**Flange-mounted AC servo motor, 3.5 kW**

**Who needs it**
- Machine shops that run feed axes and robot bases, and repair them with their own fitters.
- A stopped axis stops the machine. Fitters must be able to replace worn parts without having the motor rewound.

**Ratings**
- 22 N m continuous at 1,500 rpm (3.5 kW); 55 N m peak.
- Continuous duty in still air at up to 40 °C.
- Smooth turning at creep feed.
- No axis hangs under load, so no holding brake.

**Shaft loads**
- 1,600 N radial at the middle of the shaft end, together with 800 N axial, either way.
- Bearings: 10,000 h at these loads and rated speed.

**Must fit**
- 180 mm square servo flange: pilot 114.3 h7, 3 mm high; four 13.5 mm holes on a 200 mm circle.
- Plain shaft end, 35 h6, reaching 79 mm from the flange face.
- Existing drive: 200 V three-phase, 20 A continuous, 50 A peak, with an over-temperature input.
- Drive feedback: 5 V, RS-422, 2,500 lines, index and three commutation signals.
- Two existing cables: power (three phases and earth) through an M20 entry; signals on a 17-pin MS3102 shell 20 receptacle.

**Room and mass**
- At most 360 mm behind the flange face, 180 mm above the shaft centre and 110 mm to either side, cables excluded.
- At most 36 kg, with lifting points.

**Environment**
- IP65 against coolant and chips; unpressurised gearbox oil at the flange.

**Service**
- Position sensor replaceable from the rear with the motor still bolted on.
- Standard bearings and shaft seal, replaceable without disturbing the winding.

**Volume and maker**
- 3,000 a year.
- The maker is an electric-motor firm with press, machining, winding, assembly and test shops. It buys castings, forgings, extrusions, mouldings, fabrications, heat treatment, rubber goods and electronics.

## Design

## What the ratings demand

22 N m at 157 rad/s is 3,456 W. At 20 A the motor must give 1.1 N m/A, which also makes 55 N m at 50 A. The back EMF is then 3,456 / (√3 × 20) = 100 V at 1,500 rpm, half the supply.

The radial load acts 58.5 mm ahead of the front bearing's centre, and the bearings stand 215 mm apart. The front one takes 1,600 × 273.5 / 215 = 2,035 N, the rear one 435 N.

## Choosing the motor around the flange

| Choice | Taken | Alternative, and why it loses |
|---|---|---|
| Rotor | Permanent magnets | Induction: 4% slip puts about 140 W into the rotor, the part hardest to cool |
| Winding | 12 teeth, one coil each, 8 poles | Distributed: coils span 47 mm at radius 60, against 31 mm, and cross, so their ends take more length and copper |
| Cooling | Finned frame | Fan: neither cable brings a supply for it, and chips would clog it |
| Housing | Extruded tube between two brackets | Casting drawn along the shaft: 1° of draft over 176 mm adds 3.1 mm to each fin flank and closes the 4.5 mm gaps |

An exposed stator stack with tie rods would save the tube, but leave 230 sheet edges to seal against coolant.

## Torque from a 97 mm bore

The stack is 115 mm long. Rated torque needs a gap shear of 22 / (2π × 0.0485² × 0.115) = 13 kPa; peak needs 32 kPa. The first is reasonable for a self-cooled magnet motor.

Each coil has 63 turns of 1.06 mm wire, with four coils in parallel per phase, so it carries 5 A. A mean turn is about 0.31 m and a hot coil 0.53 Ω: 12 × 5² × 0.53 = 159 W. Copper fills 63 × 0.88 / 103 = 54% of the coil's section, which is tight: a trial coil must prove it. A 3.2 mm lane stays open between neighbours for the winding needle; a folded separator fills it afterwards.

Twelve slots and eight poles cog every 15°. Two magnet rows, 7.5° apart, oppose that ripple, and crowned magnets soften it. The magnets reach 95 mm across and their glass band 95.6, leaving 0.7 mm of running clearance. At 3,000 rpm the band carries about 18 MPa (eight 55 g magnets at radius 45, on 0.3 × 57 mm).

## Holding a steel stator in aluminium

The stator is 156.25 mm across and the frame's bore 156.00. Aluminium outgrows steel here by 0.018 mm in 10 K, so 0.09 mm of grip remains at 110 °C. At the tolerance limits 0.17 mm becomes about 0.01, still roughly 160 N m by friction (0.3 MPa on the stator's outside, coefficient 0.12). The frame is fitted at 200 °C; a pin only clocks the stator.

Shrinking draws the frame's ends out of round. Both 157 mm bracket seats are therefore bored afterwards, true to the stator's bore.

## Shaft and bearings

A 6208 in front locates the shaft. A circlip and shoulder hold its inner ring; a retainer on four M6 screws clamps its outer ring. With the rotor's weight, 800 N of thrust and 180 N of preload, its equivalent load is 0.56 × 2,075 + 1.67 × 980 = 2,800 N. From a 29 kN rating, (29,000 / 2,800)³ million turns is about 12,000 h.

The rear 6206 slides under a wave washer, so heat growth only changes the washer's force. Bending at the 37.5 mm circlip groove is 1,600 × 49.5 / 5,177 = 15 MPa. The rotor moves about 0.01 mm under load, taking the shaft as 40 mm throughout.

The front bracket is iron: an aluminium seat would open about 0.06 mm around the 80 mm bearing over 80 K. The rear bracket is aluminium and gets a pressed steel liner.

## Pieces and processes at 3,000 a year

| Piece | Material | Process and its demands |
|---|---|---|
| Front bracket | Cast iron | Sand cast, turned, drilled; 2.5 mm stock on fitted faces |
| Frame | Aluminium 6063-T6 | Extruded, bored, tapped; one constant section |
| Rear bracket, terminal box, lid | Aluminium A380 | Die cast with draft; joints machined |
| Rear cover | Aluminium A380 | Die cast to size |
| Shaft | Steel C45 | Turned, keyway milled, seal track hardened, seats ground |
| Stator and rotor sheets | M400-50A, 0.5 mm | Stamped, bonded |
| Tooth caps, encoder cover | PBT-GF30 V0 | Moulded; thin, even walls |
| Slot liners, separators | PET | Formed profile, cut to length |
| Slot wedges | Phenolic laminate | Strip, cut to length |
| Balance rings; bearing retainer; bearing liner | Brass C360; 11SMnPb30; C45 | Turned |
| Encoder body; hub | 6061-T6; stainless 303 | Turned |
| Torque arm | Stainless 301, 0.4 mm | Laser cut |
| Encoder board | FR4 | Etched, populated |
| Gaskets | NBR | Die cut |
| Nameplate | Aluminium 5052-H32 | Laser cut |

Magnets, wire, bearings, seals, code disc, read head, connectors, terminal block and screws are bought.

## An encoder that follows the shaft

The encoder has two small bearings of its own. Fixed rigidly, they would fight the motor's bearings. Its hub therefore sits on the shaft's stub, and a slit spring arm stops only its body from turning. A pin clocks the hub to the magnets; slots in the arm trim 8° each way, which is 32 electrical degrees.

## Keeping coolant out and wires reachable

O-rings seal both spigots: a 2.5 mm cord in a 1.9 mm gap, 24% squeeze. Metal stops set the gaskets' gaps under box, lid and cover. The shaft seal's sprung lip faces the gearbox oil.

Phase leads pass through 20 mm holes, large enough for their lugs, before split grommets go in. They end on a screw terminal block. Three thermistors trip at 130 °C. Earth runs from the box to the rear bracket by a bonding lead, then through bare joint faces.

## Assembly and repair

Wind and impregnate the stator, shrink it in, and bore the seats. Build the rotor into the front bracket and guide it in on a jig, against the magnets' pull. Add the rear bracket, shaft seal, encoder, box, wiring and covers.

For a bearing change, the encoder comes off, then rotor and front bracket leave forwards. The rear bracket and winding leads stay put.

## Check against the brief

| Target | Verdict |
|---|---|
| 22 N m, 55 N m, 1,500 rpm on the given drive | Sized for; to be tested |
| Continuous duty at 40 °C; smooth creep | To be tested, after working out winding and frame temperatures |
| Shaft loads | Met: 15 MPa in bending at the groove, about 90 with a notch factor of 5 and peak torque, against C45's 200 or so in fatigue; 200 N of thrust on each retainer screw, good for 11 kN |
| Bearings 10,000 h | Met for fatigue, about 12,000 h; grease life to be tested |
| Flange, shaft, cable interfaces | Met: pilot 114.3 h7 × 3, four 13.5 holes on 200, shaft 35 h6 to 79 mm; M20 gland, 17-pin shell 20 |
| Feedback and over-temperature signals | Provided; to be tested with the drive |
| 360 / 180 / 110 mm | Met: 324.5 / 161.2 / 99 mm, over lid pad and gland |
| 36 kg | Met on an estimate of 32 kg; to be weighed |
| Lifting points | Met: two M8 eyebolts, rated 80 kg as a pair, for at most 36 kg |
| No holding brake | Met: none fitted |
| IP65 and gearbox oil | To be tested |
| Sensor changed in place | Access met; trimming needs the shaft turned, and how to do so on a coupled axis is still to be settled |
| Bearings and seal changed, winding untouched | Access met, with stock sizes; the rotor jig isn't in the model yet and must be designed |
| 3,000 a year | Processes suit it; not costed |

Weak spots still open:
- At the tolerance limits, stator grip ends just above 110 °C and the rear liner's near 100 °C. The thermistors allow 130 °C: the stator needs ±0.02 mm instead of ±0.06, the liner 0.14 mm of grip instead of 0.1, with its bore opened to match.
- The rear cover bows between its screws; an estimated 11 to 16% of gasket squeeze remains there. It needs a thicker flange than 4.5 mm, or more screws.
- Only 1.1 mm of metal lies under the eyebolt holes: cut their thread from 15 to 14 mm, and calculate the shrink stress there.
- Rotor sheets have their own strip; the stator's slugs are wasted until the 87 mm rotor sheets are cut from them.

design.py (build123d, millimetres) builds the pieces and their assembly, and ends with product, the parts list, where each made piece names the folder of its shop programs. Its other words: bodies: what moves as one, the first standing still; joins: how the copies of a body hold; joints: a tree, each at 0 in the pose drawn; cables: drawn only; order: each copy with the way it comes from, and how far; show: about six seconds of the product at work; stands: false if it is held, hung or bolted down; mounted: what a wall, door or bench holds; carries: the load of its use; yearly: how many are made in a year; spec: the ratings, loads, sizes and flows of such a product; drives: what moves each axis; tools: tool points with their payload; tolerances: datums, sizes and fits that matter, by piece. Part 1 of 3:

FILE: design.py
"""AC servo motor, 180 mm flange, 3.5 kW: 12 slots, 8 poles, optical encoder, terminal box."""
from functools import cache
from math import atan2, cos, degrees, hypot, radians, sin, sqrt, tan

from build123d import *


# Round pieces have their Z along the shaft and their Y upward. A size that ends in _AT is a distance behind the flange face.

# Flange and front bracket
FLANGE, CORNER_D, PLATE_T, PAD_T = 180, 230, 8, 14
AXIS_H = FLANGE / 2
PILOT_D, PILOT_H = 114.3, 3  # h7 pilot of the 180 mm servo flange
MOUNT_PCD, MOUNT_HOLE = 200, 13.5  # four M12 bolts
PAD_ROOT, PAD_FLARE, PAD_EDGE_R = 50, 79, 2
TIE_PCD, TIE_ANGLE, TIE_HOLE, TIE_BORE, TIE_SINK = 172, 58, 9, 14, 10
RETAINER_PCD, RETAINER_HOLE, RETAINER_BORE, RETAINER_SINK = 96, 6.6, 11, 8
SEAL_D, SEAL_W = 58, 8  # lip seal 40 x 58 x 8
WEB_T, POCKET_D, HUB_D, HUB_END_AT, HUB_BOSS_D = 10, 142, 98, 35, 16
RIB_T, RIB_END_AT = 7, 22
SEAL_LIP_D, SEAL_LIP_T, RELIEF_D = 54, 2, 70
SAND_DRAFT, POCKET_DRAFT, SAND_STOCK, SAND_FILLET = 1, 2, 2.5, 3

# Frame
FRAME_AT, FRAME_L, TUBE_D = 24, 176, 167
LAND_W, GROOVE_W, RAIL_W, GROOVE_DEPTH = 46, 6, 14.5, 9
RAIL_EDGE = LAND_W / 2 + GROOVE_W + RAIL_W
BOSS_D, VALLEY_R, REAR_VALLEY_R = 22, 8, 10
FIN_T, FIN_PITCH, FIN_COUNT = 2.5, 7, 11
SHORT_FIN_TIPS, UPRIGHT_FIN, UPRIGHT_FIN_TIPS = (88.5, 82), 49, (83, 73)
EYE_OFFSET, EYE_PITCH, EYE_TURNS = 36, 80, (50, 135)
RAW_BORE, BORE_D = 153, 156
SEAT_D, SEAT_L, REAR_SEAT_L = 157, 12, 9  # the shrink fit draws the frame oval, so the brackets' seats are bored after it, true to the stator's bore
SPIGOT_D, SPIGOT_L, SPIGOT_LEAD = SEAT_D - 0.04, 11, 3  # its cone and a plain land centre a bracket before its O-ring enters
ORING_BORE, ORING_CORD, ORING_LAND, ORING_GROOVE_W, ORING_GROOVE_D = 153, 2.5, 2, 3.15, 153.2
DOWEL_D, DOWEL_L, DOWEL_R, DOWEL_HOLE = 3, 8, 82.5, 3.3
PIN_D, PIN_L, PIN_AT = 6, 16, 123  # under the nameplate; the stator's notch rides on it into the heated frame
PIN_HOLE = PIN_D - 0.03  # still grips the pin at 200 C
TIE_THREAD, EYE_THREAD, EYE_SHANK = 21, 15, 13
PLATE_L, PLATE_W, PLATE_SHEET, NAMEPLATE_AT = 100, 32, 0.5, 29

# Stator
STACK_AT, SHEET, SHEETS = 73, 0.5, 230
STACK_L = SHEET * SHEETS
STACK_END_AT = STACK_AT + STACK_L
SHRINK_FIT = 0.25  # the frame is fitted at 200 C; it outgrows the steel by 0.018 in 10 K, so 0.09 of grip is left at 110 C
STATOR_D, STATOR_BORE, SLOTS = BORE_D + SHRINK_FIT, 97, 12
PIN_TIP_R = AXIS_H - PIN_L - 0.1
NOTCH_R, NOTCH_W = PIN_TIP_R - 0.4, PIN_D + 0.2  # takes the stator pin
TOOTH_W, TOOTH_ROOT, TIP_ROOT, SLOT_MOUTH, SLOT_FILLET = 14, 68.5, 51, 4, 1
PEG_R, PEG_HOLE, PEG_D, PEG_L = 70, 2.5, 2.4, 3
LINER_T, WEDGE_T = 0.5, 1
COIL_IN, COIL_OUT, COIL_FLAT = 52.4, 67.4, 6
NEEDLE_LANE = 3.2  # stays free between the two coils of a slot, for a winding needle 2.6 wide
SADDLE_W = TOOTH_W + 2 * LINER_T
CAP_WALL, CAP_FOOT, CAP_DRAFT = 1.5, 2.5, 0.5
LINER_L = STACK_L + 2 * CAP_FOOT  # stands out at both ends, for 3 mm of creepage to the iron
SEPARATOR_L = STACK_L + 20  # runs on between the coils' ends
CAP_INNER, CAP_OUTER = (TOOTH_W - 0.2, 16), (26, 20.5)  # width and height of the two cheeks
HALF_PITCH = 180 / SLOTS

# Rotor
CORE_D, CORE_BORE, POLES, ROW_SHIFT = 85, 49.95, 8, 7.5
MAGNET_T, MAGNET_EDGE, MAGNET_ARC, MAGNET_L, BAND_T = 5, 1.8, 42, STACK_L / 2 - 0.5, 0.3  # 1 mm stays free between the two rows
NIB_W, NIB_H, LIGHTENING_D, LIGHTENING_PCD = 1.8, 1, 7, 68
KEY_W, KEY_H, KEY_L, KEY_SINK, KEYSEAT_W = 8, 7, 90, 4, 7.97  # DIN 6885 A, in a P9 seat
RING_D, RING_BORE, RING_T = 92, 48, 6

# Shaft and bearings
END_D, END_L, CENTRE_D, END_CHAMFER = 35, 79, 5.5, 0.6
FRONT_BEARING, FRONT_BEARING_AT = (40, 80, 18), 10  # 6208
REAR_BEARING, REAR_BEARING_AT = (30, 62, 16), 226  # 6206
BEARING_GRIP, RING_GRIP, GLUE_PLAY = 0.01, 0.08, 0.02
SEAL_TRACK_D = 39.96  # h9: the bearing passes without scoring it
FRONT_NECK_D, CORE_SEAT_D, REAR_NECK_D, TAIL_D = 47, 50, 38, 26
STUB_D, STUB_AT, STUB_L, STUB_THREAD = 9.98, 249, 22, 12
INDEX_PIN_AT, INDEX_PIN_TIP, INDEX_PIN_HOLE = 252, 7, DOWEL_D - 0.02  # in line with the key: it clocks the encoder's hub to the magnets
CLIP_GROOVE_D, CLIP_GROOVE_W, CLIP_T = 37.5, 1.85, 1.75  # DIN 471 for 40 mm
RETAINER_D, RETAINER_T, RETAINER_OPENING, RETAINER_RECESS = 110, 10, 50, 3
RETAINER_GAP = 0.3  # stays open to the hub, so that the screws clamp the bearing's ring
RETAINER_SEAL, RECEPTACLE_SEAL = (6.7, 10, 1), (3.6, 7.5, 1)  # bonded seals for M6 and M3, where a screw's hole leads inside
SLEEVE_D, SLEEVE_GRIP, SLEEVE_L, SLEEVE_FLOOR, SLEEVE_OPENING, WAVE_GAP = 70, 0.1, 23, 2, 48, 3
SLEEVE_BORE = REAR_BEARING[1] + 0.05  # closes by 0.04 as it is pressed in

# Rear bracket, from its joint with the frame
REAR_AT = FRAME_AT + FRAME_L
REAR_L, REAR_D, REAR_BOSS_D, REAR_DRAFT = 90, 175, 30, 0.6
LUG_PCD, LUG_ANGLE, LUG_D, LUG_L, LUG_DRAFT = 180, 30, 16, 19, 5
ROOM_D, ROOM_BOSS_D, ROOM_FLOOR, CORE_DRAFT = 166, 23, 4, 1.1
WELL_D, WELL_FLOOR = 18, 6.5  # wells for the tie screws
BELL = [(73, -SPIGOT_L), (71.8, 13.5), (67, 26)]  # room for the coil ends
WALL_T, REAR_HUB_D, REAR_HUB_HOLE, REAR_RIB_T, REAR_RIB_END = 4, 80, 30, 3.5, 44
SLEEVE_END = REAR_BEARING_AT + REAR_BEARING[2] + WAVE_GAP + SLEEVE_FLOOR - REAR_AT
LEAD_HOLE, LEAD_R = 20, 53.5  # lugs and plugs pass through it
BOND_POST, BOND_TOP, EARTH_BOSS_D, EARTH_THREAD, SPOT_FACE = (-24, 50), 44, 11, 9, 14  # earth post, with a bare spot face
POST_R, POST_D, POST_TOP = 44, 8, 56  # posts for the torque arm
NECK_W, NECK_L, NECK_TOP, NECK_WALL, NECK_BOSS_D = 66, 74, 94, 4.5, 12
NECK_SCREWS = (62, 53)  # along and across the shaft
DIE_STOCK, DIE_DRAFT = 0.6, 2
GASKET_T, GASKET_GAP = 1.5, 1.2  # nitrile of 40 Shore A, free and squeezed: metal stops under the screws set the gap

# Rear cover
COVER_GASKET_T, COVER_GAP = 2, 1.5  # free and squeezed
COVER_AT = REAR_AT + REAR_L + COVER_GAP
COVER_T = 4.5
DOME_D, DOME_TOP_D, DOME_H, DOME_WALL, DOME_R, COVER_LIP = 148, 116, 33, 3, 8, 3

# Terminal box and lid, from the middle of the box's underside
BOX, BOX_H, BOX_CHAMFER, BOX_LUG_H, BOX_CORNER_R, BOX_DRAFT = 122, 53, 14, 21, 6, 1
BOX_AT, BOX_Z = REAR_AT + REAR_L - NECK_L / 2, AXIS_H + NECK_TOP + GASKET_GAP
BAY_W, BAY_Y = BOX - 2 * BOX_CHAMFER, 77
BOX_WALL, BAY_WALL, BOX_FLOOR, FLOOR_PAD = 3.5, 6, 4, 6
POWER_HOLE, SIGNAL_HOLE = (-14, -15), (14, -15)
ENTRY_Z, GLAND_X, RECEPTACLE_X, RECEPTACLE_HOLE = 27, -11, 25, 29
RECEPTACLE_FLANGE, RECEPTACLE_SCREWS, RECEPTACLE_T = 38.1, 29.4, 2.5  # MS3102 shell 20
BLOCK_X, BLOCK_Y, BLOCK_SEAT, BLOCK_SCREWS, BLOCK_BOSS_D = POWER_HOLE[0], 17, 15, 58, 10
BLOCK_L, BLOCK_W, BLOCK_EAR, BLOCK_H, BARRIER_H, TERMINAL_PITCH, ROW_PITCH = 68, 44, 8, 15, 25, 15, 14
EARTH_XY, BOND_XY, EARTH_SEAT = (-33, 54), (POWER_HOLE[0], -46), 15  # for the supply's earth core, and for the bonding lead
SENSOR_BOSS, SENSOR_EAR = (22, -40), 9  # carries the thermistors' socket
LID_GASKET_T, LID_GAP = 2, 1.5  # free and squeezed
LID_Z = BOX_Z + BOX_H + LID_GAP
LID_RIM, LID_H, LID_TOP, LID_SCREWS, LID_SCALLOP, LID_EDGE_R, EMBLEM_D, EMBLEM_H = 4, 10, 97, 110, 11, 5, 84, 1.5
LID_WALL, LIP_T, LIP_H, LIP_PLAY, TAB_L, TAB_T, TAB_H = 3, 2.5, 7, 0.4, 14, 2.5, 3.5
LID_STOCK, LID_LAND, LIP_SETBACK = 0.4, 5, 0.9  # the gasket's land is milled round the lip, whose corners stand back for the cutter
LID_RIB_T, LID_RIB_H, LID_RIB_PITCH = 2, 4, 28  # carry the bay's edge

# Encoder, from the front face of its body
ARM_T, ARM_AT = 0.4, REAR_AT + POST_TOP
ARM_EYE, ARM_FRAME, ARM_WINDOW, ARM_BRIDGE, ARM_SCREW_R = (26, 42), (83, 72), (48, 45), 9, 17
ARM_LEAF, ARM_SLIT, ARM_SPAN = 1.5, 1.5, 64  # each slit frees a leaf, which lets the encoder follow the stub's run-out
ARM_FOOT_W, ARM_TRIM = 22, 8  # its slots turn the encoder 8 degrees each way, 32 electrical
ENCODER_AT = ARM_AT + ARM_T
ENCODER_D, ENCODER_L, ENCODER_BOSS, ENCODER_ROOM, ENCODER_FLOOR = 66, 26, 2, 48, 16
SMALL_BEARING, SMALL_SHOULDER_D = (15, 24, 5), 22  # 6802
SMALL_CLIP_D, SMALL_CLIP_W = 14.3, 1.1  # DIN 471 for 15 mm
QUILL_BORE, QUILL_FLANGE_D, DISC_SEAT, QUILL_END = 10, 26, 19, 21
QUILL_SLOT_W, QUILL_SLOT_L, QUILL_SLOT_LEAD = DOWEL_D + 0.05, 5, 0.5  # takes the index pin
DISC_D, DISC_BORE, DISC_T, DISC_FLAT = 44, 16, 1, 7
BOARD_D, BOARD_T, BOARD_HOLE, SPACER_R, SPACER_ANGLE, SPACER_L = 63, 1.6, 12, 27.5, 30, 12
BOARD_SEAT_D, BOARD_LIP = BOARD_D + 0.2, 1.2  # pilots the board
HEAD_SIZE, HEAD_Y = (14, 10, 4.5), -17
SOCKET_SIZE, SOCKET_Y, PLUG_SIZE, PLUG_DEPTH = (16.6, 12, 6.3), 22.5, (14.4, 12, 4.4), 5  # Molex Milli-Grid, 14 ways
SENSOR_SOCKET, SENSOR_PLUG = (9, 14, BLOCK_EAR), (6.8, 14, 4)  # 2 ways
HOOD_T, HOOD_BORE, HOOD_H, HOOD_R, HOOD_NOTCH = 1.5, ENCODER_D + 0.7, 24, 1, (17, 19)
HOOD_TOP = ENCODER_L + BOARD_T + SPACER_L

PITCH = {3: 0.5, 4: 0.7, 5: 0.8, 6: 1, 8: 1.25, 20: 1.5}
TAP_DRILL = {3: 2.5, 4: 3.3, 5: 4.2, 6: 5, 8: 6.8, 20: 18.5}
CLEARANCE = {3: 3.4, 4: 4.5, 5: 5.5}
BOTTOM = (Align.CENTER, Align.CENTER, Align.MIN)


def polar(r, angle):
    return r * cos(radians(angle)), r * sin(radians(angle))


def circle_of(pcd, count, start=0):
    return [polar(pcd / 2, start + 360 * k / count) for k in range(count)]


def corners(x, y):
    return [(x / 2, y / 2), (-x / 2, y / 2), (-x / 2, -y / 2), (x / 2, -y / 2)]


def level(z, down=False):
    return Plane((0, 0, z), x_dir=(1, 0, 0), z_dir=(0, 0, -1 if down else 1))


def chamfered(points):
    """Corners (r, z), or (r, z, chamfer), as a plain list of points."""
    out = []
    for before, (r, z, *c), after in zip([points[-1], *points], points, [*points[1:], points[0]]):
        for other in (before, after) if c else ():
            k = c[0] / hypot(other[0] - r, other[1] - z)
            out.append((r + (other[0] - r) * k, z + (other[1] - z) * k))
        if not c:
            out.append((r, z))
    return out


def section(points):
    """The half section of a round piece."""
    with BuildSketch(Plane.XZ) as s:
        Polygon(*chamfered(points), align=None)
    return s.sketch


def drafted(sketch, start, end, angle, edge=0):
    """A sketch drawn from one height to another, narrowing by the draft angle, with its far edge rounded."""
    with BuildPart() as p:
        extrude(level(start) * sketch, abs(end - start), dir=(0, 0, 1), taper=angle if edge else 0)
        if edge:
            fillet(p.edges().group_by(Axis.Z)[-1], edge)
        else:
            draft([f for f in p.faces() if abs(f.normal_at().Z) < 0.5], level(start), angle)
        if end < start:
            mirror(about=level(start), mode=Mode.REPLACE)
    return p.part


def drill_depth(size, thread):
    return thread + 2 * PITCH[size]


def drilled(d, depth, mouth=None):
    """A blind hole below z = 0 that ends in the drill's point; mouth: (diameter, depth) of its thread."""
    top = [(mouth[0] / 2, 0), (mouth[0] / 2, -mouth[1]), (d / 2, -mouth[1])] if mouth else [(d / 2, 0)]
    with BuildPart() as p:
        revolve(section([(0, 0), *top, (d / 2, -depth), (0, -depth - d / 2 / tan(radians(59)))]), Axis.Z)
    return p.part


def tapped(size, thread):
    return drilled(TAP_DRILL[size], drill_depth(size, thread), (size, thread))


def cored(size, thread):
    """What a core pin leaves of a hole below z = 0 that is drilled and tapped later."""
    r, depth = TAP_DRILL[size] / 2 - 0.15, drill_depth(size, thread)
    with BuildPart(mode=Mode.PRIVATE) as p:
        revolve(section([(0, 0), (r, 0), (r - depth * tan(radians(CORE_DRAFT)), -depth), (0, -depth)]), Axis.Z)
    return p.part


def hollow_corners(sketch):
    """The corners of an outline that point inward."""
    rim = sketch.faces()[0].outer_wire()
    edges = rim.order_edges()
    sense = sum((e @ 0).cross(e @ 0.5).Z + (e @ 0.5).cross(e @ 1).Z for e in edges)
    spots = [a @ 1 for a, b in zip(edges, [*edges[1:], edges[0]]) if (a % 1).cross(b % 0).Z * sense / abs(sense) < -0.05]
    return [v for v in sketch.vertices() if any((Vector(v) - spot).length < 0.001 for spot in spots)]


def roots(part, z):
    """The edges where bosses, ribs and lips rise from the flat faces at a height."""
    return [e for f in part.faces().filter_by(Plane.XY) if abs(f.center().Z - z) < 0.001 for w in f.inner_wires() for e in w.edges()]


TIES = circle_of(TIE_PCD, 4, TIE_ANGLE)
MOUNTS = circle_of(MOUNT_PCD, 4, 45)
RETAINER_SCREWS = circle_of(RETAINER_PCD, 4)
LUGS = circle_of(LUG_PCD, 4, LUG_ANGLE)
POSTS = circle_of(2 * POST_R, 2)
ARM_SCREWS = circle_of(2 * ARM_SCREW_R, 2, 90)
SPACERS = circle_of(2 * SPACER_R, 3, SPACER_ANGLE)
EYES = [(-EYE_OFFSET, FRAME_L / 2 - EYE_PITCH / 2), (EYE_OFFSET, FRAME_L / 2 + EYE_PITCH / 2)]
BLOCK_HOLES = [(BLOCK_X + side * BLOCK_SCREWS / 2, BLOCK_Y) for side in (-1, 1)]
TERMINALS = [(k * TERMINAL_PITCH, row * ROW_PITCH / 2) for row in (-1, 1) for k in (-1, 0, 1)]  # the motor's row, then the supply's
DOWEL_DEPTH = DOWEL_L / 2 + 1.5


# ---------------------------------------------------------------- frame and front bracket

def body_outline(groove_depth):
    """Tube, screw bosses, and the land between its two rails, above and below."""
    with BuildSketch() as s:
        Circle(TUBE_D / 2)
        with PolarLocations(TIE_PCD / 2, 4, TIE_ANGLE):
            Circle(BOSS_D / 2)
        fillet(hollow_corners(s), VALLEY_R)
        Rectangle(2 * RAIL_EDGE, FLANGE)
        with Locations(*corners(LAND_W + GROOVE_W, FLANGE)):
            RectangleRounded(GROOVE_W, 2 * groove_depth, 2, mode=Mode.SUBTRACT)
        fillet([v for v in s.vertices() if abs(v.Y) > AXIS_H - 0.01], 1.5)
    return s.sketch


@cache
def frame_outline():
    first = -(FIN_COUNT - 1) / 2 * FIN_PITCH
    fins = [(first + k * FIN_PITCH, AXIS_H) for k in range(FIN_COUNT)]
    fins += [(first - (k + 1) * FIN_PITCH, tip) for k, tip in enumerate(SHORT_FIN_TIPS)]
    body = body_outline(GROOVE_DEPTH)
    with BuildSketch() as s:
        add(body)
        for side in (1, -1):
            for height, tip in fins:
                with Locations((-side * tip / 2, side * height)):
                    SlotOverall(tip, FIN_T)
            for k, tip in enumerate(UPRIGHT_FIN_TIPS):
                with Locations((-side * (UPRIGHT_FIN + k * FIN_PITCH), side * tip / 2)):
                    SlotOverall(tip, FIN_T, rotation=90)
        fillet([v for v in hollow_corners(s) if abs(hypot(v.X, v.Y) - TUBE_D / 2) < 0.01], 1)
    return s.sketch


def frame_mouth(d, end, way):
    """The lead-in from an end face of the frame into a bore."""
    return [(d / 2 + 0.8, end), (d / 2, end + way * 1.5)]


STATOR_SHOULDER = [(RAW_BORE / 2, STACK_AT - FRAME_AT), (BORE_D / 2, STACK_AT - FRAME_AT)]
FRAME_BORE = [*frame_mouth(SEAT_D, 0, 1), (SEAT_D / 2, SEAT_L), (RAW_BORE / 2, SEAT_L), *STATOR_SHOULDER,
              (BORE_D / 2, FRAME_L - REAR_SEAT_L), (SEAT_D / 2, FRAME_L - REAR_SEAT_L), *frame_mouth(SEAT_D, FRAME_L, -1)[::-1]]


def make_frame():
    outline, tie, eye, dowel = frame_outline(), tapped(8, TIE_THREAD), tapped(8, EYE_THREAD), drilled(DOWEL_HOLE, DOWEL_DEPTH)
    with BuildPart() as p:
        extrude(outline, FRAME_L)
        revolve(section([(0, 0), *FRAME_BORE, (0, FRAME_L)]), Axis.Z, mode=Mode.SUBTRACT)
        for z, turn in ((0, 180), (FRAME_L, 0)):
            with Locations(*[Location((x, y, z), (turn, 0, 0)) for x, y in TIES]):
                add(tie, mode=Mode.SUBTRACT)
            with Locations(Location((0, DOWEL_R, z), (turn, 0, 0))):
                add(dowel, mode=Mode.SUBTRACT)
        with Locations(*[Location((x, AXIS_H, z), (-90, 0, 0)) for x, z in EYES]):
            add(eye, mode=Mode.SUBTRACT)
        with Locations(Location((0, AXIS_H, PIN_AT - FRAME_AT), (-90, 0, 0))):
            Hole(PIN_HOLE / 2, PIN_L)
    return p.part


def spigot(joint, way):
    """From the joint face out to the end of a spigot, with its O-ring groove."""
    r, groove = SPIGOT_D / 2, ORING_GROOVE_D / 2
    steps = [(r, 0), (r, ORING_LAND), (groove, ORING_LAND), (groove, ORING_LAND + ORING_GROOVE_W), (r, ORING_LAND + ORING_GROOVE_W), (r, SPIGOT_L - SPIGOT_LEAD), (r - SPIGOT_LEAD, SPIGOT_L)]
    return [(r, joint + way * z) for r, z in steps]


SEAL_END_AT = SEAL_W - PILOT_H
FRONT_BORE = [(SEAL_D / 2 + 0.5, -PILOT_H), (SEAL_D / 2, 0.5 - PILOT_H), (SEAL_D / 2, SEAL_END_AT), (SEAL_LIP_D / 2, SEAL_END_AT),
              (SEAL_LIP_D / 2, SEAL_END_AT + SEAL_LIP_T), (RELIEF_D / 2, SEAL_END_AT + SEAL_LIP_T), (RELIEF_D / 2, FRONT_BEARING_AT),
              (FRONT_BEARING[1] / 2, FRONT_BEARING_AT), (FRONT_BEARING[1] / 2, HUB_END_AT - 0.8), (FRONT_BEARING[1] / 2 + 0.8, HUB_END_AT)]
PILOT = [(PILOT_D / 2 - 0.5, -PILOT_H), (PILOT_D / 2, 0.5 - PILOT_H), (PILOT_D / 2, 0)]


@cache
def front_bracket_casting():
    """As poured, with stock on the flange face, the pilot, the joint face, the spigot and the bore."""
    stock, top = SAND_STOCK, HUB_END_AT + SAND_STOCK
    neck = body_outline(GROOVE_DEPTH - 4)
    with BuildSketch() as plate:
        Rectangle(FLANGE, FLANGE)
        Circle(CORNER_D / 2, mode=Mode.INTERSECT)
    with BuildSketch() as pad:
        edge = sqrt((CORNER_D / 2) ** 2 - AXIS_H ** 2)
        Polygon((PAD_ROOT, PAD_ROOT), (PAD_FLARE, PAD_ROOT), (AXIS_H, edge), (AXIS_H, AXIS_H), (edge, AXIS_H), (PAD_ROOT, PAD_FLARE), align=None)
        Circle(CORNER_D / 2, mode=Mode.INTERSECT)
    with BuildSketch() as hub:
        Circle(HUB_D / 2)
        with Locations(*RETAINER_SCREWS):
            Circle(HUB_BOSS_D / 2)
        fillet(hollow_corners(hub), SAND_FILLET)
    with BuildSketch() as rib:
        Rectangle(POCKET_D + 4, RIB_T)
    with BuildSketch(Plane.XZ) as blend:
        r = TUBE_D / 2 - 0.1
        Polygon((0, 0), (r + SAND_FILLET + 1, 0), (r + SAND_FILLET + 1, PLATE_T), (r, PLATE_T), (r - 0.4, PAD_T), (0, PAD_T), align=None)
        fillet([v for v in blend.vertices() if abs(v.X - r) < 0.001], SAND_FILLET)
    with BuildPart() as p:
        add(drafted(plate.sketch, 0, PLATE_T, SAND_DRAFT))
        add(drafted(plate.sketch, 0, -stock, POCKET_DRAFT))
        with PolarLocations(0, 4):
            add(drafted(pad.sketch, 0, PAD_T, SAND_DRAFT))
        add(drafted(neck, 0, FRAME_AT + stock, SAND_DRAFT))
        revolve(blend.sketch, Axis.Z)
        r, joint = BORE_D / 2 + stock, FRAME_AT + stock
        revolve(section([(0, joint), (r + 2, joint), (r + 0.2, joint + 1.8), (r, top), (0, top)]), Axis.Z)
        r = PILOT_D / 2 + stock
        revolve(section([(0, -stock), (r + 2, -stock), (r + 0.1, -stock - 1.8), (r, -PILOT_H - stock), (0, -PILOT_H - stock)]), Axis.Z)
        pocket = [(0, WEB_T), (POCKET_D / 2 - 0.8, WEB_T, SAND_FILLET), (POCKET_D / 2, top), (0, top)]
        revolve(section(pocket), Axis.Z, mode=Mode.SUBTRACT)
        add(drafted(hub.sketch, WEB_T, top, POCKET_DRAFT))
        with PolarLocations(0, 2, angular_range=180):
            add(drafted(rib.sketch, WEB_T, RIB_END_AT, POCKET_DRAFT))
        fillet(p.edges().filter_by_position(Axis.Z, WEB_T - 0.01, WEB_T + 0.01).filter_by(lambda e: hypot((e @ 0.5).X, (e @ 0.5).Y) < POCKET_D / 2), 2)
        seal, seat = SEAL_LIP_D / 2 - stock, FRONT_BEARING[1] / 2 - stock
        bore = [(0, -PILOT_H - stock), (seal - 0.3, -PILOT_H - stock), (seal - 0.5, 0), (seal, FRONT_BEARING_AT + stock), (seat - 0.7, FRONT_BEARING_AT + stock, 2), (seat, top), (0, top)]
        revolve(section(bore), Axis.Z, mode=Mode.SUBTRACT)
        fillet([e for e in p.edges().filter_by_position(Axis.Z, PAD_T - 0.01, PAD_T + 0.01) if e.center().length > MOUNT_PCD / 2], PAD_EDGE_R)
    return p.part


def make_front_bracket():
    casting, dowel = front_bracket_casting(), drilled(DOWEL_D, DOWEL_DEPTH)
    with BuildPart() as p:
        add(casting)
        turned = [*FRONT_BORE[::-1], *PILOT, (CORNER_D, 0), (CORNER_D, FRAME_AT), *spigot(FRAME_AT, 1)]
        revolve(section(turned), Axis.Z, mode=Mode.INTERSECT)
        with Locations(level(0, down=True)):
            with Locations(*MOUNTS):
                Hole(MOUNT_HOLE / 2)
            with Locations(*[(x, -y) for x, y in TIES]):
                CounterBoreHole(TIE_HOLE / 2, TIE_BORE / 2, TIE_SINK)
        with Locations(level(-PILOT_H, down=True)), Locations(*RETAINER_SCREWS):
            CounterBoreHole(RETAINER_HOLE / 2, RETAINER_BORE / 2, RETAINER_SINK)
        with Locations((0, DOWEL_R, FRAME_AT)):
            add(dowel, mode=Mode.SUBTRACT)
    return p.part


RETAINER_NOSE = HUB_END_AT + RETAINER_GAP - FRONT_BEARING_AT - FRONT_BEARING[2]
RETAINER = [(RELIEF_D / 2, -RETAINER_NOSE), (FRONT_BEARING[1] / 2 - 0.05, -RETAINER_NOSE, 0.5), (FRONT_BEARING[1] / 2 - 0.05, 0), (RETAINER_D / 2, 0, 0.5),
            (RETAINER_D / 2, RETAINER_T, 0.5), (RETAINER_OPENING / 2, RETAINER_T, 0.5), (RETAINER_OPENING / 2, RETAINER_RECESS - RETAINER_NOSE), (RELIEF_D / 2, RETAINER_RECESS - RETAINER_NOSE)]


def make_bearing_retainer():
    with BuildPart() as p:
        revolve(section(RETAINER), Axis.Z)
        with Locations(*RETAINER_SCREWS):
            Hole(6 / 2)
    return p.part


def make_nameplate():
    with BuildPart() as p:
        with BuildSketch():
            RectangleRounded(PLATE_L, PLATE_W, 1)
        extrude(amount=PLATE_SHEET)
    return p.part


# ---------------------------------------------------------------- stator

def on_tooth(radial, across):
    """A point given beside a tooth, seen from the middle of the next slot."""
    a = radians(HALF_PITCH)
    return radial * cos(a) + across * sin(a), radial * sin(a) - across * cos(a)


def slot_side(radial, inset=0):
    """Half the slot's width at a radius, inside a lining of the given thickness."""
    return radial * tan(radians(HALF_PITCH)) - (TOOTH_W / 2 + inset) / cos(radians(HALF_PITCH))


def slot_walls(start, inset=0):
    """Up one tooth, along the yoke and down the next."""
    half = [(start, slot_side(start, inset)), on_tooth(TOOTH_ROOT - inset, TOOTH_W / 2 + inset)]
    return [(x, -y) for x, y in half] + [((TOOTH_ROOT - inset) / cos(radians(HALF_PITCH)), 0)] + half[::-1]


def slot_outline(start, inset=0):
    with BuildSketch() as s:
        Polygon(*slot_walls(start, inset), align=None)
        fillet([v for v in s.vertices() if v.X > start + 1], SLOT_FILLET - inset)
    return s.sketch


def stator_notch():
    with BuildSketch() as s, Locations((0, NOTCH_R)):
        RectangleRounded(NOTCH_W, STATOR_D / 2 + 0.6 - NOTCH_R, 0.3, align=(Align.CENTER, Align.MIN))
    return s.sketch


def make_stator_lamination():
    slot, notch = slot_outline(TIP_ROOT), stator_notch()
    with BuildPart() as p:
        with BuildSketch():
            Circle(STATOR_D / 2)
            Circle(STATOR_BORE / 2, mode=Mode.SUBTRACT)
            with PolarLocations(0, SLOTS, HALF_PITCH):
                add(slot, mode=Mode.SUBTRACT)
            with PolarLocations(TIP_ROOT, SLOTS, HALF_PITCH):
                Rectangle(2 * SLOT_MOUTH, SLOT_MOUTH, mode=Mode.SUBTRACT)
            with PolarLocations(PEG_R, SLOTS):
                Circle(PEG_HOLE / 2, mode=Mode.SUBTRACT)
            add(notch, mode=Mode.SUBTRACT)
        extrude(amount=SHEET)
    return p.part


WEDGE_IN, WEDGE_OUT = TIP_ROOT + LINER_T, TIP_ROOT + LINER_T + WEDGE_T
WEDGE = [(r, side * slot_side(r, LINER_T)) for r, side in ((WEDGE_IN, -1), (WEDGE_OUT, -1), (WEDGE_OUT, 1), (WEDGE_IN, 1))]


def make_slot_liner():  # its lips fold under the tooth tips and lap the wedge, for 5 mm of creepage
    outer, inner = slot_outline(TIP_ROOT), slot_outline(WEDGE_IN, LINER_T)
    with BuildPart() as p:
        with BuildSketch():
            add(outer)
            add(inner, mode=Mode.SUBTRACT)
            with Locations((TIP_ROOT, 0)):
                Rectangle(2 * WEDGE_T, SLOT_MOUTH, mode=Mode.SUBTRACT)
        extrude(amount=LINER_L)
    return p.part


def make_phase_separator():  # a folded strip that fills the needle's lane, one leg on each coil
    with BuildPart() as p:
        with BuildSketch(), Locations((WEDGE_OUT, 0)):
            SlotCenterToCenter(2 * (TOOTH_ROOT - WEDGE_OUT), NEEDLE_LANE)
            SlotCenterToCenter(2 * (TOOTH_ROOT - WEDGE_OUT), NEEDLE_LANE - 2 * LINER_T, mode=Mode.SUBTRACT)
            Rectangle(TOOTH_ROOT, NEEDLE_LANE, align=(Align.MIN, Align.CENTER), mode=Mode.INTERSECT)
        extrude(amount=SEPARATOR_L)
    return p.part


def make_slot_wedge():
    with BuildPart() as p:
        with BuildSketch():
            Polygon(*WEDGE, align=None)
        extrude(amount=LINER_L)
    return p.part


def make_tooth_cap():  # stands between the liners' ends and carries the coil over the tooth
    r, middle, span = SADDLE_W / 2, (COIL_IN + COIL_OUT) / 2, COIL_OUT - COIL_IN
    with BuildSketch() as foot, Locations((COIL_IN - CAP_WALL, 0)):
        RectangleRounded(PEG_R + 2 - COIL_IN + CAP_WALL, TOOTH_W - 0.2, 0.5, align=(Align.MIN, Align.CENTER))
    with BuildSketch(Plane.YZ.offset(COIL_IN - 1)) as arch:
        SlotCenterToCenter(2 * CAP_FOOT, 2 * (r - 2), rotation=90)
    with BuildSketch() as mouth, Locations((middle, 0)):
        Rectangle(span - 0.6, 2 * r)
    with BuildPart() as p:
        with BuildSketch(Plane.YZ.offset(COIL_IN - 0.3)), Locations((0, CAP_FOOT)):
            Circle(r)
        extrude(amount=span + 0.6)
        split(bisect_by=level(CAP_FOOT))
        extrude(foot.sketch, CAP_FOOT)
        for (width, height), x in ((CAP_INNER, COIL_IN - CAP_WALL / 2), (CAP_OUTER, COIL_OUT + CAP_WALL / 2)):
            with BuildSketch(mode=Mode.PRIVATE) as cheek, Locations((x, 0)):
                RectangleRounded(CAP_WALL, width, 0.5)
            add(drafted(cheek.sketch, CAP_FOOT, height, CAP_DRAFT))
        with Locations((PEG_R, 0, -PEG_L)):
            Cylinder(PEG_D / 2, PEG_L, align=BOTTOM)
        chamfer(p.edges().group_by(Axis.Z)[0], 0.3)
        with BuildPart(mode=Mode.SUBTRACT):
            extrude(arch.sketch, span + 2)
            add(drafted(mouth.sketch, 0, 2 * r, 2 * CAP_DRAFT), mode=Mode.INTERSECT)
    return p.part


def coil_crown(radial):
    """How far a coil's end stands out from the stack at a radius."""
    return CAP_FOOT + radial * tan(radians(HALF_PITCH)) - NEEDLE_LANE / 2 / cos(radians(HALF_PITCH))


def make_coil():  # 63 turns of one 1.06 mm wire, drawn as one body
    with BuildPart() as p:
        for radial in (COIL_IN, COIL_OUT):
            build = coil_crown(radial) - CAP_FOOT
            with BuildSketch(Plane.YZ.offset(radial)), Locations((0, STACK_L / 2)):
                RectangleRounded(2 * build, STACK_L + 2 * coil_crown(radial), build - COIL_FLAT / 2)
        loft(ruled=True)
        with BuildSketch(Plane.YZ.offset(COIL_IN)), Locations((0, STACK_L / 2)):
            SlotOverall(STACK_L + 2 * CAP_FOOT + SADDLE_W, SADDLE_W, rotation=90)
        extrude(amount=COIL_OUT - COIL_IN, mode=Mode.SUBTRACT)
    return p.part


# ---------------------------------------------------------------- rotor

FRONT_SHOULDER_AT = FRONT_BEARING_AT + FRONT_BEARING[2]
SHAFT_END_AT = STUB_AT + STUB_L
KEY_AT = STACK_AT + STACK_L / 2
INDEX_PIN_DEPTH = STUB_D / 2 - INDEX_PIN_TIP + DOWEL_L + 0.5
# Each step of the shaft: its diameter, and where it ends.
SHAFT_STEPS = [(END_D, -PILOT_H), (SEAL_TRACK_D, FRONT_BEARING_AT), (FRONT_BEARING[0] + BEARING_GRIP, FRONT_SHOULDER_AT),
               (FRONT_NECK_D, STACK_AT - RING_T - 1), (RING_BORE + RING_GRIP, STACK_AT),
               (CORE_SEAT_D, STACK_END_AT), (RING_BORE + RING_GRIP, STACK_END_AT + RING_T + 1), (REAR_NECK_D, REAR_BEARING_AT),
               (REAR_BEARING[0] + BEARING_GRIP, REAR_BEARING_AT + REAR_BEARING[2] + 1), (TAIL_D, STUB_AT), (STUB_D, SHAFT_END_AT)]


def shaft_profile():
    points = [(0, -END_L), (END_D / 2, -END_L, END_CHAMFER)]
    for (d, z), (next_d, _) in zip(SHAFT_STEPS, [*SHAFT_STEPS[1:], (0, 0)]):
        edge = min(0.8, abs(next_d - d) / 6)
        if 0 < next_d - d < 1.5:  # a lead-in for pressing
            points += [(d / 2, z - 1.5), (next_d / 2, z)]
        else:
            points += [(d / 2, z), (next_d / 2, z, edge)] if next_d > d else [(d / 2, z, edge), (next_d / 2, z)]
    return points


def make_shaft():
    thread, pin = tapped(5, STUB_THREAD), drilled(INDEX_PIN_HOLE, INDEX_PIN_DEPTH)
    with BuildPart() as p:
        revolve(section(shaft_profile()), Axis.Z)
        with BuildSketch(level(FRONT_BEARING_AT - CLIP_GROOVE_W)):
            Circle(FRONT_BEARING[0])
            Circle(CLIP_GROOVE_D / 2, mode=Mode.SUBTRACT)
        extrude(amount=CLIP_GROOVE_W, mode=Mode.SUBTRACT)
        with BuildSketch(Plane.YZ.offset(CORE_SEAT_D / 2 - KEY_SINK)), Locations((0, KEY_AT)):
            SlotOverall(KEY_L + 0.2, KEYSEAT_W, rotation=90)
        extrude(amount=KEY_H, mode=Mode.SUBTRACT)
        with Locations((0, 0, -END_L)):
            Cone(CENTRE_D / 2, 0, CENTRE_D / 2 / tan(radians(30)), align=BOTTOM, mode=Mode.SUBTRACT)
        with Locations((0, 0, SHAFT_END_AT)):
            add(thread, mode=Mode.SUBTRACT)
        with Locations(Location((STUB_D / 2, 0, INDEX_PIN_AT), (0, 90, 0))):
            add(pin, mode=Mode.SUBTRACT)
    return p.part


KEYWAY_TOP, KEYWAY_W = CORE_SEAT_D / 2 - KEY_SINK + KEY_H + 0.3, KEY_W + 0.05


def rotor_outline():
    with BuildSketch() as s:
        Circle(CORE_D / 2)
        with PolarLocations(CORE_D / 2, POLES, ROW_SHIFT / 2 + 180 / POLES):
            RectangleRounded(2 * NIB_H, NIB_W, 0.3)
    return s.sketch


def rotor_bore():
    with BuildSketch() as s:
        Circle(CORE_BORE / 2)
        RectangleRounded(KEYWAY_TOP, KEYWAY_W, 0.3, align=(Align.MIN, Align.CENTER))
    return s.sketch


LIGHTENING = circle_of(LIGHTENING_PCD, POLES, ROW_SHIFT / 2 + 180 / POLES)


def make_rotor_lamination():  # the second row's sheets are turned over, which shifts its poles
    outline, bore = rotor_outline(), rotor_bore()
    with BuildPart() as p:
        extrude(outline, SHEET)
        extrude(bore, SHEET, mode=Mode.SUBTRACT)
        with Locations(*LIGHTENING):
            Hole(LIGHTENING_D / 2)
    return p.part


def make_magnet():  # crowned against cogging
    r, a = CORE_D / 2, MAGNET_ARC / 2
    with BuildPart() as p:
        with BuildSketch():
            with BuildLine():
                ThreePointArc(polar(r, -a), (r, 0), polar(r, a))
                Line(polar(r, a), polar(r + MAGNET_EDGE, a))
                ThreePointArc(polar(r + MAGNET_EDGE, a), (r + MAGNET_T, 0), polar(r + MAGNET_EDGE, -a))
                Line(polar(r + MAGNET_EDGE, -a), polar(r, -a))
            make_face()
        extrude(amount=MAGNET_L)
    return p.part


def make_tube(bore, outside, length):
    with BuildPart() as p:
        Cylinder(outside / 2, length, align=BOTTOM)
        Hole(bore / 2)
    return p.part


BALANCE_RING = [(RING_BORE / 2, 0, 0.3), (RING_D / 2, 0, 0.3), (RING_D / 2, RING_T, 0.3), (RING_BORE / 2, RING_T, 0.3)]


def make_balance_ring():
    with BuildPart() as p:
        revolve(section(BALANCE_RING), Axis.Z)
    return p.part


# ---------------------------------------------------------------- rear bracket and cover

NECK_MIDDLE = BOX_AT - REAR_AT
NECK_HOLES = [(y, NECK_MIDDLE + x) for x, y in corners(*NECK_SCREWS)]
NECK_THREAD, LUG_THREAD, POST_THREAD = 10.5, 12, 7
SLEEVE_START = SLEEVE_END - SLEEVE_L
ON_NECK = Plane((0, NECK_TOP, NECK_MIDDLE), x_dir=(0, 0, 1), z_dir=(0, 1, 0))


def rear_outline(lugs=False):
    with BuildSketch() as s:
        Circle(REAR_D / 2)
        with PolarLocations(TIE_PCD / 2, 4, TIE_ANGLE):
            Circle(REAR_BOSS_D / 2)
        fillet(hollow_corners(s), REAR_VALLEY_R)
        if lugs:
            with PolarLocations(LUG_PCD / 2, 4, LUG_ANGLE):
                Circle(LUG_D / 2)
            fillet(hollow_corners(s), 2)
    return s.sketch


def room_outline():
    with BuildSketch() as s:
        Circle(ROOM_D / 2)
        with Locations(*TIES):
            Circle(ROOM_BOSS_D / 2, mode=Mode.SUBTRACT)
        fillet(s.vertices(), 3.5)
    return s.sketch


def neck_window():
    with BuildSketch() as s:
        Rectangle(NECK_L - 2 * NECK_WALL, NECK_W - 2 * NECK_WALL)
        with Locations(*corners(*NECK_SCREWS)):
            Circle(NECK_BOSS_D / 2, mode=Mode.SUBTRACT)
        fillet(s.vertices(), 2)
    return s.sketch


@cache
def rear_bracket_casting():
    """As it leaves the die, with stock on the joint faces, the spigot, the liner's seat and the neck."""
    stock, end, slope = DIE_STOCK, REAR_L + DIE_STOCK, tan(radians(DIE_DRAFT))
    wall, hub, seat = BELL[-1][1] + WALL_T, REAR_HUB_D / 2, SLEEVE_D / 2 - stock
    outline, room, window = rear_outline(), room_outline(), neck_window()
    with BuildSketch() as neck, Locations((0, NECK_TOP + stock + 2)):
        Rectangle(NECK_W, NECK_TOP / 2, align=(Align.CENTER, Align.MAX))
    with BuildSketch() as rib:
        Rectangle(TIE_PCD - WELL_D, REAR_RIB_T + 1)
    with BuildPart() as p:
        add(drafted(outline, end, -stock, REAR_DRAFT, 1.5))
        add(drafted(neck.sketch, end, REAR_L - NECK_L, REAR_DRAFT) & Box(FLANGE, 2 * NECK_TOP + 2 * stock, 4 * REAR_L, mode=Mode.PRIVATE))
        with Locations(*LUGS):
            tip = LUG_D / 2 - LUG_L * tan(radians(LUG_DRAFT))
            add(revolve(section([(0, end), (LUG_D / 2, end), (tip, REAR_L - LUG_L, 1.5), (0, REAR_L - LUG_L)]), Axis.Z, mode=Mode.PRIVATE))
        revolve(section([(0, -stock), (SEAT_D / 2 + stock + 1, -stock), (SEAT_D / 2 + stock + 0.2, -stock - 0.8), (SEAT_D / 2 + stock, -SPIGOT_L - stock, SPIGOT_LEAD), (0, -SPIGOT_L - stock)]), Axis.Z)
        add(drafted(room, end, ROOM_FLOOR, CORE_DRAFT), mode=Mode.SUBTRACT)
        add(ON_NECK * drafted(window, stock, -NECK_TOP / 4, DIE_DRAFT), mode=Mode.SUBTRACT)
        bell = [(0, 0), (BELL[1][0] + WALL_T + 0.8, 0), (BELL[1][0] + WALL_T, BELL[1][1] + 1), (BELL[2][0] + WALL_T - 1, wall, 1.5),
                (hub + 0.7, wall, 1.5), (hub, SLEEVE_END + WALL_T, 1.5), (0, SLEEVE_END + WALL_T)]
        revolve(section(bell), Axis.Z)
        with PolarLocations(0, 2, TIE_ANGLE, 180):
            add(drafted(rib.sketch, BELL[1][1], REAR_RIB_END, CORE_DRAFT))
        with Locations((0, DOWEL_R)):  # keeps the dowel's hole blind
            Cone(DOWEL_D + 0.9, DOWEL_D + 0.6, DOWEL_DEPTH + WALL_T, align=BOTTOM)
        with Locations(*[(x, y, wall) for x, y in POSTS]):
            Cone(POST_D / 2 + 0.8, POST_D / 2, POST_TOP + stock - wall, align=BOTTOM)
        with Locations((*BOND_POST, wall)):
            Cone(EARTH_BOSS_D / 2 + 0.6, EARTH_BOSS_D / 2, BOND_TOP + stock - wall, align=BOTTOM)
        with Locations((*BOND_POST, BOND_TOP + stock)):
            add(cored(5, EARTH_THREAD + stock), mode=Mode.SUBTRACT)
        hole = REAR_HUB_HOLE / 2
        front = [(0, -SPIGOT_L - stock), (BELL[0][0], -SPIGOT_L - stock), BELL[1], (*BELL[2], 1.5), (hub + 0.3, BELL[2][1], 1), (hub - 0.3, SLEEVE_START - stock),
                 (seat, SLEEVE_START - stock), (seat - SLEEVE_L * slope / 2, SLEEVE_END - stock, 0.8), (hole + 0.3, SLEEVE_END - stock), (hole, SLEEVE_END + WALL_T), (0, SLEEVE_END + WALL_T)]
        revolve(section(front), Axis.Z, mode=Mode.SUBTRACT)
        with Locations(*[(x, y, end) for x, y in LUGS]):
            add(cored(5, LUG_THREAD + stock), mode=Mode.SUBTRACT)
        with Locations(ON_NECK), Locations(*[(x, y, stock) for x, y in corners(*NECK_SCREWS)]):
            add(cored(5, NECK_THREAD + stock), mode=Mode.SUBTRACT)
        with Locations((0, LEAD_R, BELL[2][1])):
            Cone(LEAD_HOLE / 2 + 0.2, LEAD_HOLE / 2, WALL_T, align=BOTTOM, mode=Mode.SUBTRACT)
        with Locations(*[(x, y, WELL_FLOOR) for x, y in TIES]):
            Cone(WELL_D / 2 - (end - WELL_FLOOR) * tan(radians(CORE_DRAFT)), WELL_D / 2, end - WELL_FLOOR, align=BOTTOM, mode=Mode.SUBTRACT)
        with Locations(*[(x, y, -stock) for x, y in TIES]):
            Cone(TIE_HOLE / 2 - stock, TIE_HOLE / 2 - stock / 2, WELL_FLOOR + stock, align=BOTTOM, mode=Mode.SUBTRACT)
    return p.part


SLEEVE_SEAT = [(SLEEVE_D / 2 + 0.6, SLEEVE_START), (SLEEVE_D / 2, SLEEVE_START + 0.6), (SLEEVE_D / 2, SLEEVE_END), (REAR_HUB_HOLE / 2, SLEEVE_END)]


def make_rear_bracket():
    casting, dowel = rear_bracket_casting(), drilled(DOWEL_D, DOWEL_DEPTH)
    neck, lug, post, earth = tapped(5, NECK_THREAD), tapped(5, LUG_THREAD), tapped(3, POST_THREAD), tapped(5, EARTH_THREAD)
    with BuildPart() as p:
        add(casting)
        turned = [(0, SLEEVE_END), *SLEEVE_SEAT[-2::-1], (REAR_HUB_D / 2 + 2, SLEEVE_START), (REAR_HUB_D / 2 + 2, -SPIGOT_L), *spigot(0, -1)[::-1],
                  (CORNER_D / 2, 0), (CORNER_D / 2, REAR_L), (0, REAR_L)]
        revolve(section(turned), Axis.Z, mode=Mode.INTERSECT)
        with Locations(ON_NECK):
            Box(2 * NECK_L, NECK_W + 2, 2, align=BOTTOM, mode=Mode.SUBTRACT)
            with Locations(*corners(*NECK_SCREWS)):
                add(neck, mode=Mode.SUBTRACT)
        with Locations(*[(x, y, REAR_L) for x, y in LUGS]):
            add(lug, mode=Mode.SUBTRACT)
        with Locations(*[(x, y, POST_TOP) for x, y in POSTS]):
            Cylinder(POST_D, 2, align=BOTTOM, mode=Mode.SUBTRACT)
            add(post, mode=Mode.SUBTRACT)
        with Locations((*BOND_POST, BOND_TOP)):
            Cylinder(SPOT_FACE / 2, 2, align=BOTTOM, mode=Mode.SUBTRACT)
            add(earth, mode=Mode.SUBTRACT)
        with Locations(*TIES):
            Hole(TIE_HOLE / 2)
        with Locations(Location((0, DOWEL_R, 0), (180, 0, 0))):
            add(dowel, mode=Mode.SUBTRACT)
    return p.part


SLEEVE = [(SLEEVE_BORE / 2, 0, 0.8), ((SLEEVE_D + SLEEVE_GRIP) / 2, 0, 0.3), ((SLEEVE_D + SLEEVE_GRIP) / 2, SLEEVE_L, 0.8), (SLEEVE_OPENING / 2, SLEEVE_L, 0.3),
          (SLEEVE_OPENING / 2, SLEEVE_L - SLEEVE_FLOOR), (SLEEVE_BORE / 2, SLEEVE_L - SLEEVE_FLOOR)]


def make_bearing_liner():  # the rear bearing slides in it, and the wave washer keeps it on its floor
    with BuildPart() as p:
        revolve(section(SLEEVE), Axis.Z)
    return p.part

def make_rear_cover():
    outline, r, top = rear_outline(lugs=True), DOME_D / 2, DOME_TOP_D / 2
    with BuildSketch(Plane.XZ) as dome:
        Polygon((0, 0), (r, 0), (r, COVER_T - 1), (top, DOME_H), (0, DOME_H), align=None)
        fillet(dome.vertices().group_by(Axis.Y)[-1].sort_by(Axis.X)[-1], DOME_R)
    with BuildSketch(Plane.XZ) as room:
        Polygon((0, -COVER_LIP), (r - DOME_WALL + 0.4, -COVER_LIP), (r - DOME_WALL, COVER_T - 2), (top - DOME_WALL + 1, DOME_H - DOME_WALL), (0, DOME_H - DOME_WALL), align=None)
        fillet(room.vertices().group_by(Axis.Y)[-1].sort_by(Axis.X)[-1], DOME_R - DOME_WALL)
    with BuildSketch() as stops:
        with Locations(*LUGS):
            Circle(LUG_D / 2 - 0.5)
        Circle(REAR_D / 2 + 0.4, mode=Mode.SUBTRACT)
    with BuildPart() as p:
        add(drafted(outline, 0, COVER_T, DIE_DRAFT + 1, 1))
        extrude(stops.sketch, COVER_GAP, dir=(0, 0, -1))
        revolve(dome.sketch, Axis.Z)
        revolve(section([(0, 0), (r + 0.2, 0), (r - 0.1, -COVER_LIP, 0.5), (0, -COVER_LIP)]), Axis.Z)  # pilots between the four bosses
        fillet(roots(p, COVER_T), 2)
        revolve(room.sketch, Axis.Z, mode=Mode.SUBTRACT)
        with Locations(*[(x, y, -COVER_GAP) for x, y in LUGS]):
            Cone(CLEARANCE[5] / 2 + 0.3, CLEARANCE[5] / 2, COVER_GAP + COVER_T, align=BOTTOM, mode=Mode.SUBTRACT)
    return p.part


def make_cover_gasket():  # centred by the cover's pilot
    outline = rear_outline()
    with BuildPart() as p:
        extrude(outline, COVER_GASKET_T)
        Hole(DOME_D / 2 + 0.5)
        with Locations(*LUGS):
            Hole(6 / 2)
    return p.part


def make_box_gasket():
    with BuildPart() as p:
        with BuildSketch():
            RectangleRounded(NECK_L, NECK_W, 3)
            Rectangle(NECK_L - 2 * NECK_WALL + 0.8, NECK_W - 2 * NECK_WALL + 0.8, mode=Mode.SUBTRACT)
        extrude(amount=GASKET_T)
        with Locations(*corners(*NECK_SCREWS)):
            Hole(CLEARANCE[5] / 2)
    return p.part


# ---------------------------------------------------------------- terminal box

ON_BAY = Plane((0, BAY_Y, ENTRY_Z), x_dir=(1, 0, 0), z_dir=(0, 1, 0))
RECEPTACLE_HOLES = [(RECEPTACLE_X + x, y) for x, y in corners(RECEPTACLE_SCREWS, RECEPTACLE_SCREWS)]
LID_THREAD, BLOCK_THREAD = 11, 9.5
FITTING_HOLES, EARTH_HOLES = [*BLOCK_HOLES, SENSOR_BOSS], [EARTH_XY, BOND_XY]
BAY_STOCK = DIE_STOCK + BOX_H * tan(radians(BOX_DRAFT))


def box_outline(bay=BAY_Y):
    """The rim of the box, and of its lid."""
    with BuildSketch() as s:
        RectangleRounded(BOX, BOX, BOX_CORNER_R)
        RectangleRounded(BAY_W, bay, 2, align=(Align.CENTER, Align.MIN))
        fillet(hollow_corners(s), 1.5)
    return s.sketch


def tub_outline(wall, bay, radius, setback=0):
    """The box below its lugs: cut corners, and the bay for the cable entries."""
    side, short = BOX / 2 - wall, BAY_W / 2 - wall * tan(radians(22.5)) - setback * sqrt(2)
    cheek = BAY_W / 2 - wall
    half = [(short, -side), (side, -short), (side, short), (cheek, side + short - cheek), (cheek, bay)]
    with BuildSketch() as s:
        Polygon(*half, *[(-x, y) for x, y in half[::-1]], align=None)
        fillet(s.vertices(), radius)
    return s.sketch


def box_room(inset=0, setback=0):
    return tub_outline(BOX_WALL + inset, BAY_Y - BAY_WALL + 1 - inset, 3, setback)


def locating_tab():
    with BuildSketch() as s:
        RectangleRounded(TAB_L, TAB_T, 1)
    return drafted(s.sketch, 0, -TAB_H, 2 * DIE_DRAFT)


def entry_cores():
    """The slide's two pins, which core the holes for the gland and the receptacle."""
    with BuildPart(mode=Mode.PRIVATE) as p:
        for x, d in ((GLAND_X, TAP_DRILL[20]), (RECEPTACLE_X, RECEPTACLE_HOLE)):
            with Locations(ON_BAY), Locations((x, 0, -BAY_WALL - 1)):
                Cone(d / 2 - 1, d / 2 - DIE_STOCK, 2 * BAY_WALL, align=BOTTOM)
    return p.part


@cache
def terminal_box_casting():
    """As it leaves the die, with stock on the rim, the earth seats and the face of the bay."""
    top, tab = BOX_H + DIE_STOCK, locating_tab()
    rim, tub, room = box_outline(BAY_Y + BAY_STOCK), tub_outline(0, BAY_Y + BAY_STOCK, 2), box_room()
    with BuildSketch() as stops:
        with Locations(*corners(*NECK_SCREWS)):
            Circle(NECK_BOSS_D / 2)
            Circle(CLEARANCE[5] / 2, mode=Mode.SUBTRACT)
        Rectangle(NECK_L - 2 * NECK_WALL, NECK_W - 2 * NECK_WALL, mode=Mode.INTERSECT)
    with BuildPart() as p:
        add(drafted(tub, top, 0, BOX_DRAFT, 0.8))
        extrude(stops.sketch, GASKET_GAP, dir=(0, 0, -1))
        add(drafted(rim, top, BOX_H - BOX_LUG_H, BOX_DRAFT))
        add(drafted(room, top, BOX_FLOOR, BOX_DRAFT + 0.4, 1), mode=Mode.SUBTRACT)
        for spots, d, seat in ((corners(*NECK_SCREWS), 11, FLOOR_PAD), (FITTING_HOLES, BLOCK_BOSS_D, BLOCK_SEAT), (EARTH_HOLES, EARTH_BOSS_D, EARTH_SEAT + DIE_STOCK)):
            with Locations(*[(x, y, BOX_FLOOR) for x, y in spots]):
                Cone(d / 2 + 0.6, d / 2, seat - BOX_FLOOR, align=BOTTOM)
        fillet(roots(p, BOX_FLOOR), 1)
        with Locations(*[(0, side * (NECK_W / 2 - NECK_WALL - TAB_T / 2 - 0.3)) for side in (1, -1)]):
            add(tab)
        with Locations(*corners(*NECK_SCREWS)):
            Cone(CLEARANCE[5] / 2, CLEARANCE[5] / 2 + 0.35, FLOOR_PAD, align=BOTTOM, mode=Mode.SUBTRACT)
        with Locations(POWER_HOLE, SIGNAL_HOLE):
            Cone(LEAD_HOLE / 2, LEAD_HOLE / 2 + 0.2, BOX_FLOOR, align=BOTTOM, mode=Mode.SUBTRACT)
        with Locations(*[(x, y, BLOCK_SEAT) for x, y in FITTING_HOLES]):
            add(cored(4, BLOCK_THREAD), mode=Mode.SUBTRACT)
        with Locations(*[(x, y, EARTH_SEAT + DIE_STOCK) for x, y in EARTH_HOLES]):
            add(cored(5, EARTH_THREAD + DIE_STOCK), mode=Mode.SUBTRACT)
        with Locations(*[(x, y, top) for x, y in corners(LID_SCREWS, LID_SCREWS)]):
            add(cored(4, LID_THREAD + DIE_STOCK), mode=Mode.SUBTRACT)
        add(entry_cores(), mode=Mode.SUBTRACT)
    return p.part


def make_terminal_box():
    casting, lid, block, earth = terminal_box_casting(), tapped(4, LID_THREAD), tapped(4, BLOCK_THREAD), tapped(5, EARTH_THREAD)
    with BuildPart() as p:
        add(casting)
        split(bisect_by=level(BOX_H), keep=Keep.BOTTOM)
        split(bisect_by=ON_BAY, keep=Keep.BOTTOM)
        with Locations(*[(x, y, BOX_H) for x, y in corners(LID_SCREWS, LID_SCREWS)]):
            add(lid, mode=Mode.SUBTRACT)
        with Locations(*[(x, y, BLOCK_SEAT) for x, y in FITTING_HOLES]):
            add(block, mode=Mode.SUBTRACT)
        with Locations(*[(x, y, EARTH_SEAT) for x, y in EARTH_HOLES]):
            Cylinder(SPOT_FACE / 2, 2, align=BOTTOM, mode=Mode.SUBTRACT)
            add(earth, mode=Mode.SUBTRACT)
        with BuildSketch(ON_BAY):
            with Locations((GLAND_X, 0)):
                Circle(20 / 2)  # M20 x 1.5
            with Locations((RECEPTACLE_X, 0)):
                Circle(RECEPTACLE_HOLE / 2)
            with Locations(*RECEPTACLE_HOLES):
                Circle(3 / 2)
        extrude(amount=-BAY_WALL - 2, mode=Mode.SUBTRACT)
    return p.part


def lid_lip():
    return box_room(LIP_PLAY, LIP_SETBACK)


@cache
def lid_casting():
    """As it leaves the die, with stock on the gasket's land and on the four stops."""
    outline, lip, room = box_outline(), lid_lip(), box_room(LIP_PLAY + LIP_T, LIP_SETBACK)
    roof, eaves, face = LID_TOP / 2, BOX / 2 - 1, -LID_STOCK
    with BuildSketch() as stops:
        RectangleRounded(BOX - 0.6, BOX - 0.6, BOX_CORNER_R)
        RegularPolygon(BOX - BOX_CHAMFER + 0.6, 4, mode=Mode.SUBTRACT)
    with BuildSketch() as rib:
        Rectangle(LID_RIB_T + 0.5, 2 * BAY_Y)
    with BuildPart() as hip:
        for z, half in ((LID_RIM, eaves), (LID_H, roof)):
            with BuildSketch(level(z)):
                Rectangle(2 * half, 2 * half)
        loft(ruled=True)
        with BuildSketch(level(LID_RIM)):
            Rectangle(BAY_W - 2, BAY_Y - 1, align=(Align.CENTER, Align.MIN))
        with BuildSketch(level(LID_H)):
            Rectangle(BAY_W - 4, roof, align=(Align.CENTER, Align.MIN))
        loft(ruled=True)
        fillet([e for e in hip.edges().group_by(Axis.Z)[-1] if e.length > LID_TOP - 1 and e.center().Y < 1], LID_EDGE_R)
    with BuildPart() as p:
        add(drafted(outline, face, LID_RIM, DIE_DRAFT + 1))
        extrude(level(face) * stops.sketch, LID_GAP, dir=(0, 0, -1))
        add(hip.part)
        with BuildSketch(mode=Mode.PRIVATE) as scallop, Locations((LID_SCREWS / 2 - LID_SCALLOP / 2 - 0.5,) * 2):
            RectangleRounded(3 * LID_SCALLOP, 3 * LID_SCALLOP, LID_SCALLOP / 2 + 0.5, align=Align.MIN)
        with PolarLocations(0, 4):
            add(drafted(scallop.sketch, LID_H, LID_RIM, 8), mode=Mode.SUBTRACT)
        with Locations((0, 0, LID_H)):  # the emblem's pad, left blank
            Cone(EMBLEM_D / 2, EMBLEM_D / 2 - 0.5, EMBLEM_H, align=BOTTOM)
        fillet(roots(p, LID_H), 0.8)
        add(drafted(lip, face, -LIP_H, 3))
        with BuildPart(mode=Mode.SUBTRACT) as hollow:
            add(drafted(room, -LIP_H, LID_H - LID_WALL, 3))
            with BuildSketch(level(-LIP_H)), Locations((0, BAY_Y - BOX / 2)):
                Rectangle(BOX + 2 * LIP_H, 2 * (BAY_Y + LIP_H))
            with BuildSketch(level(LID_H - LID_WALL)):
                Rectangle(LID_TOP - 3, LID_TOP - 3)
            loft(ruled=True, mode=Mode.INTERSECT)
            with GridLocations(LID_RIB_PITCH, 0, 3, 1):
                add(drafted(rib.sketch, LID_H - LID_WALL, -LID_RIB_H, DIE_DRAFT), mode=Mode.SUBTRACT)
            fillet(hollow.edges().group_by(Axis.Z)[-1], 0.8)
        with Locations(*[(x, y, face - LID_GAP) for x, y in corners(LID_SCREWS, LID_SCREWS)]):
            Cone(CLEARANCE[4] / 2 + 0.3, CLEARANCE[4] / 2, LID_STOCK + LID_GAP + LID_RIM, align=BOTTOM, mode=Mode.SUBTRACT)
    return p.part
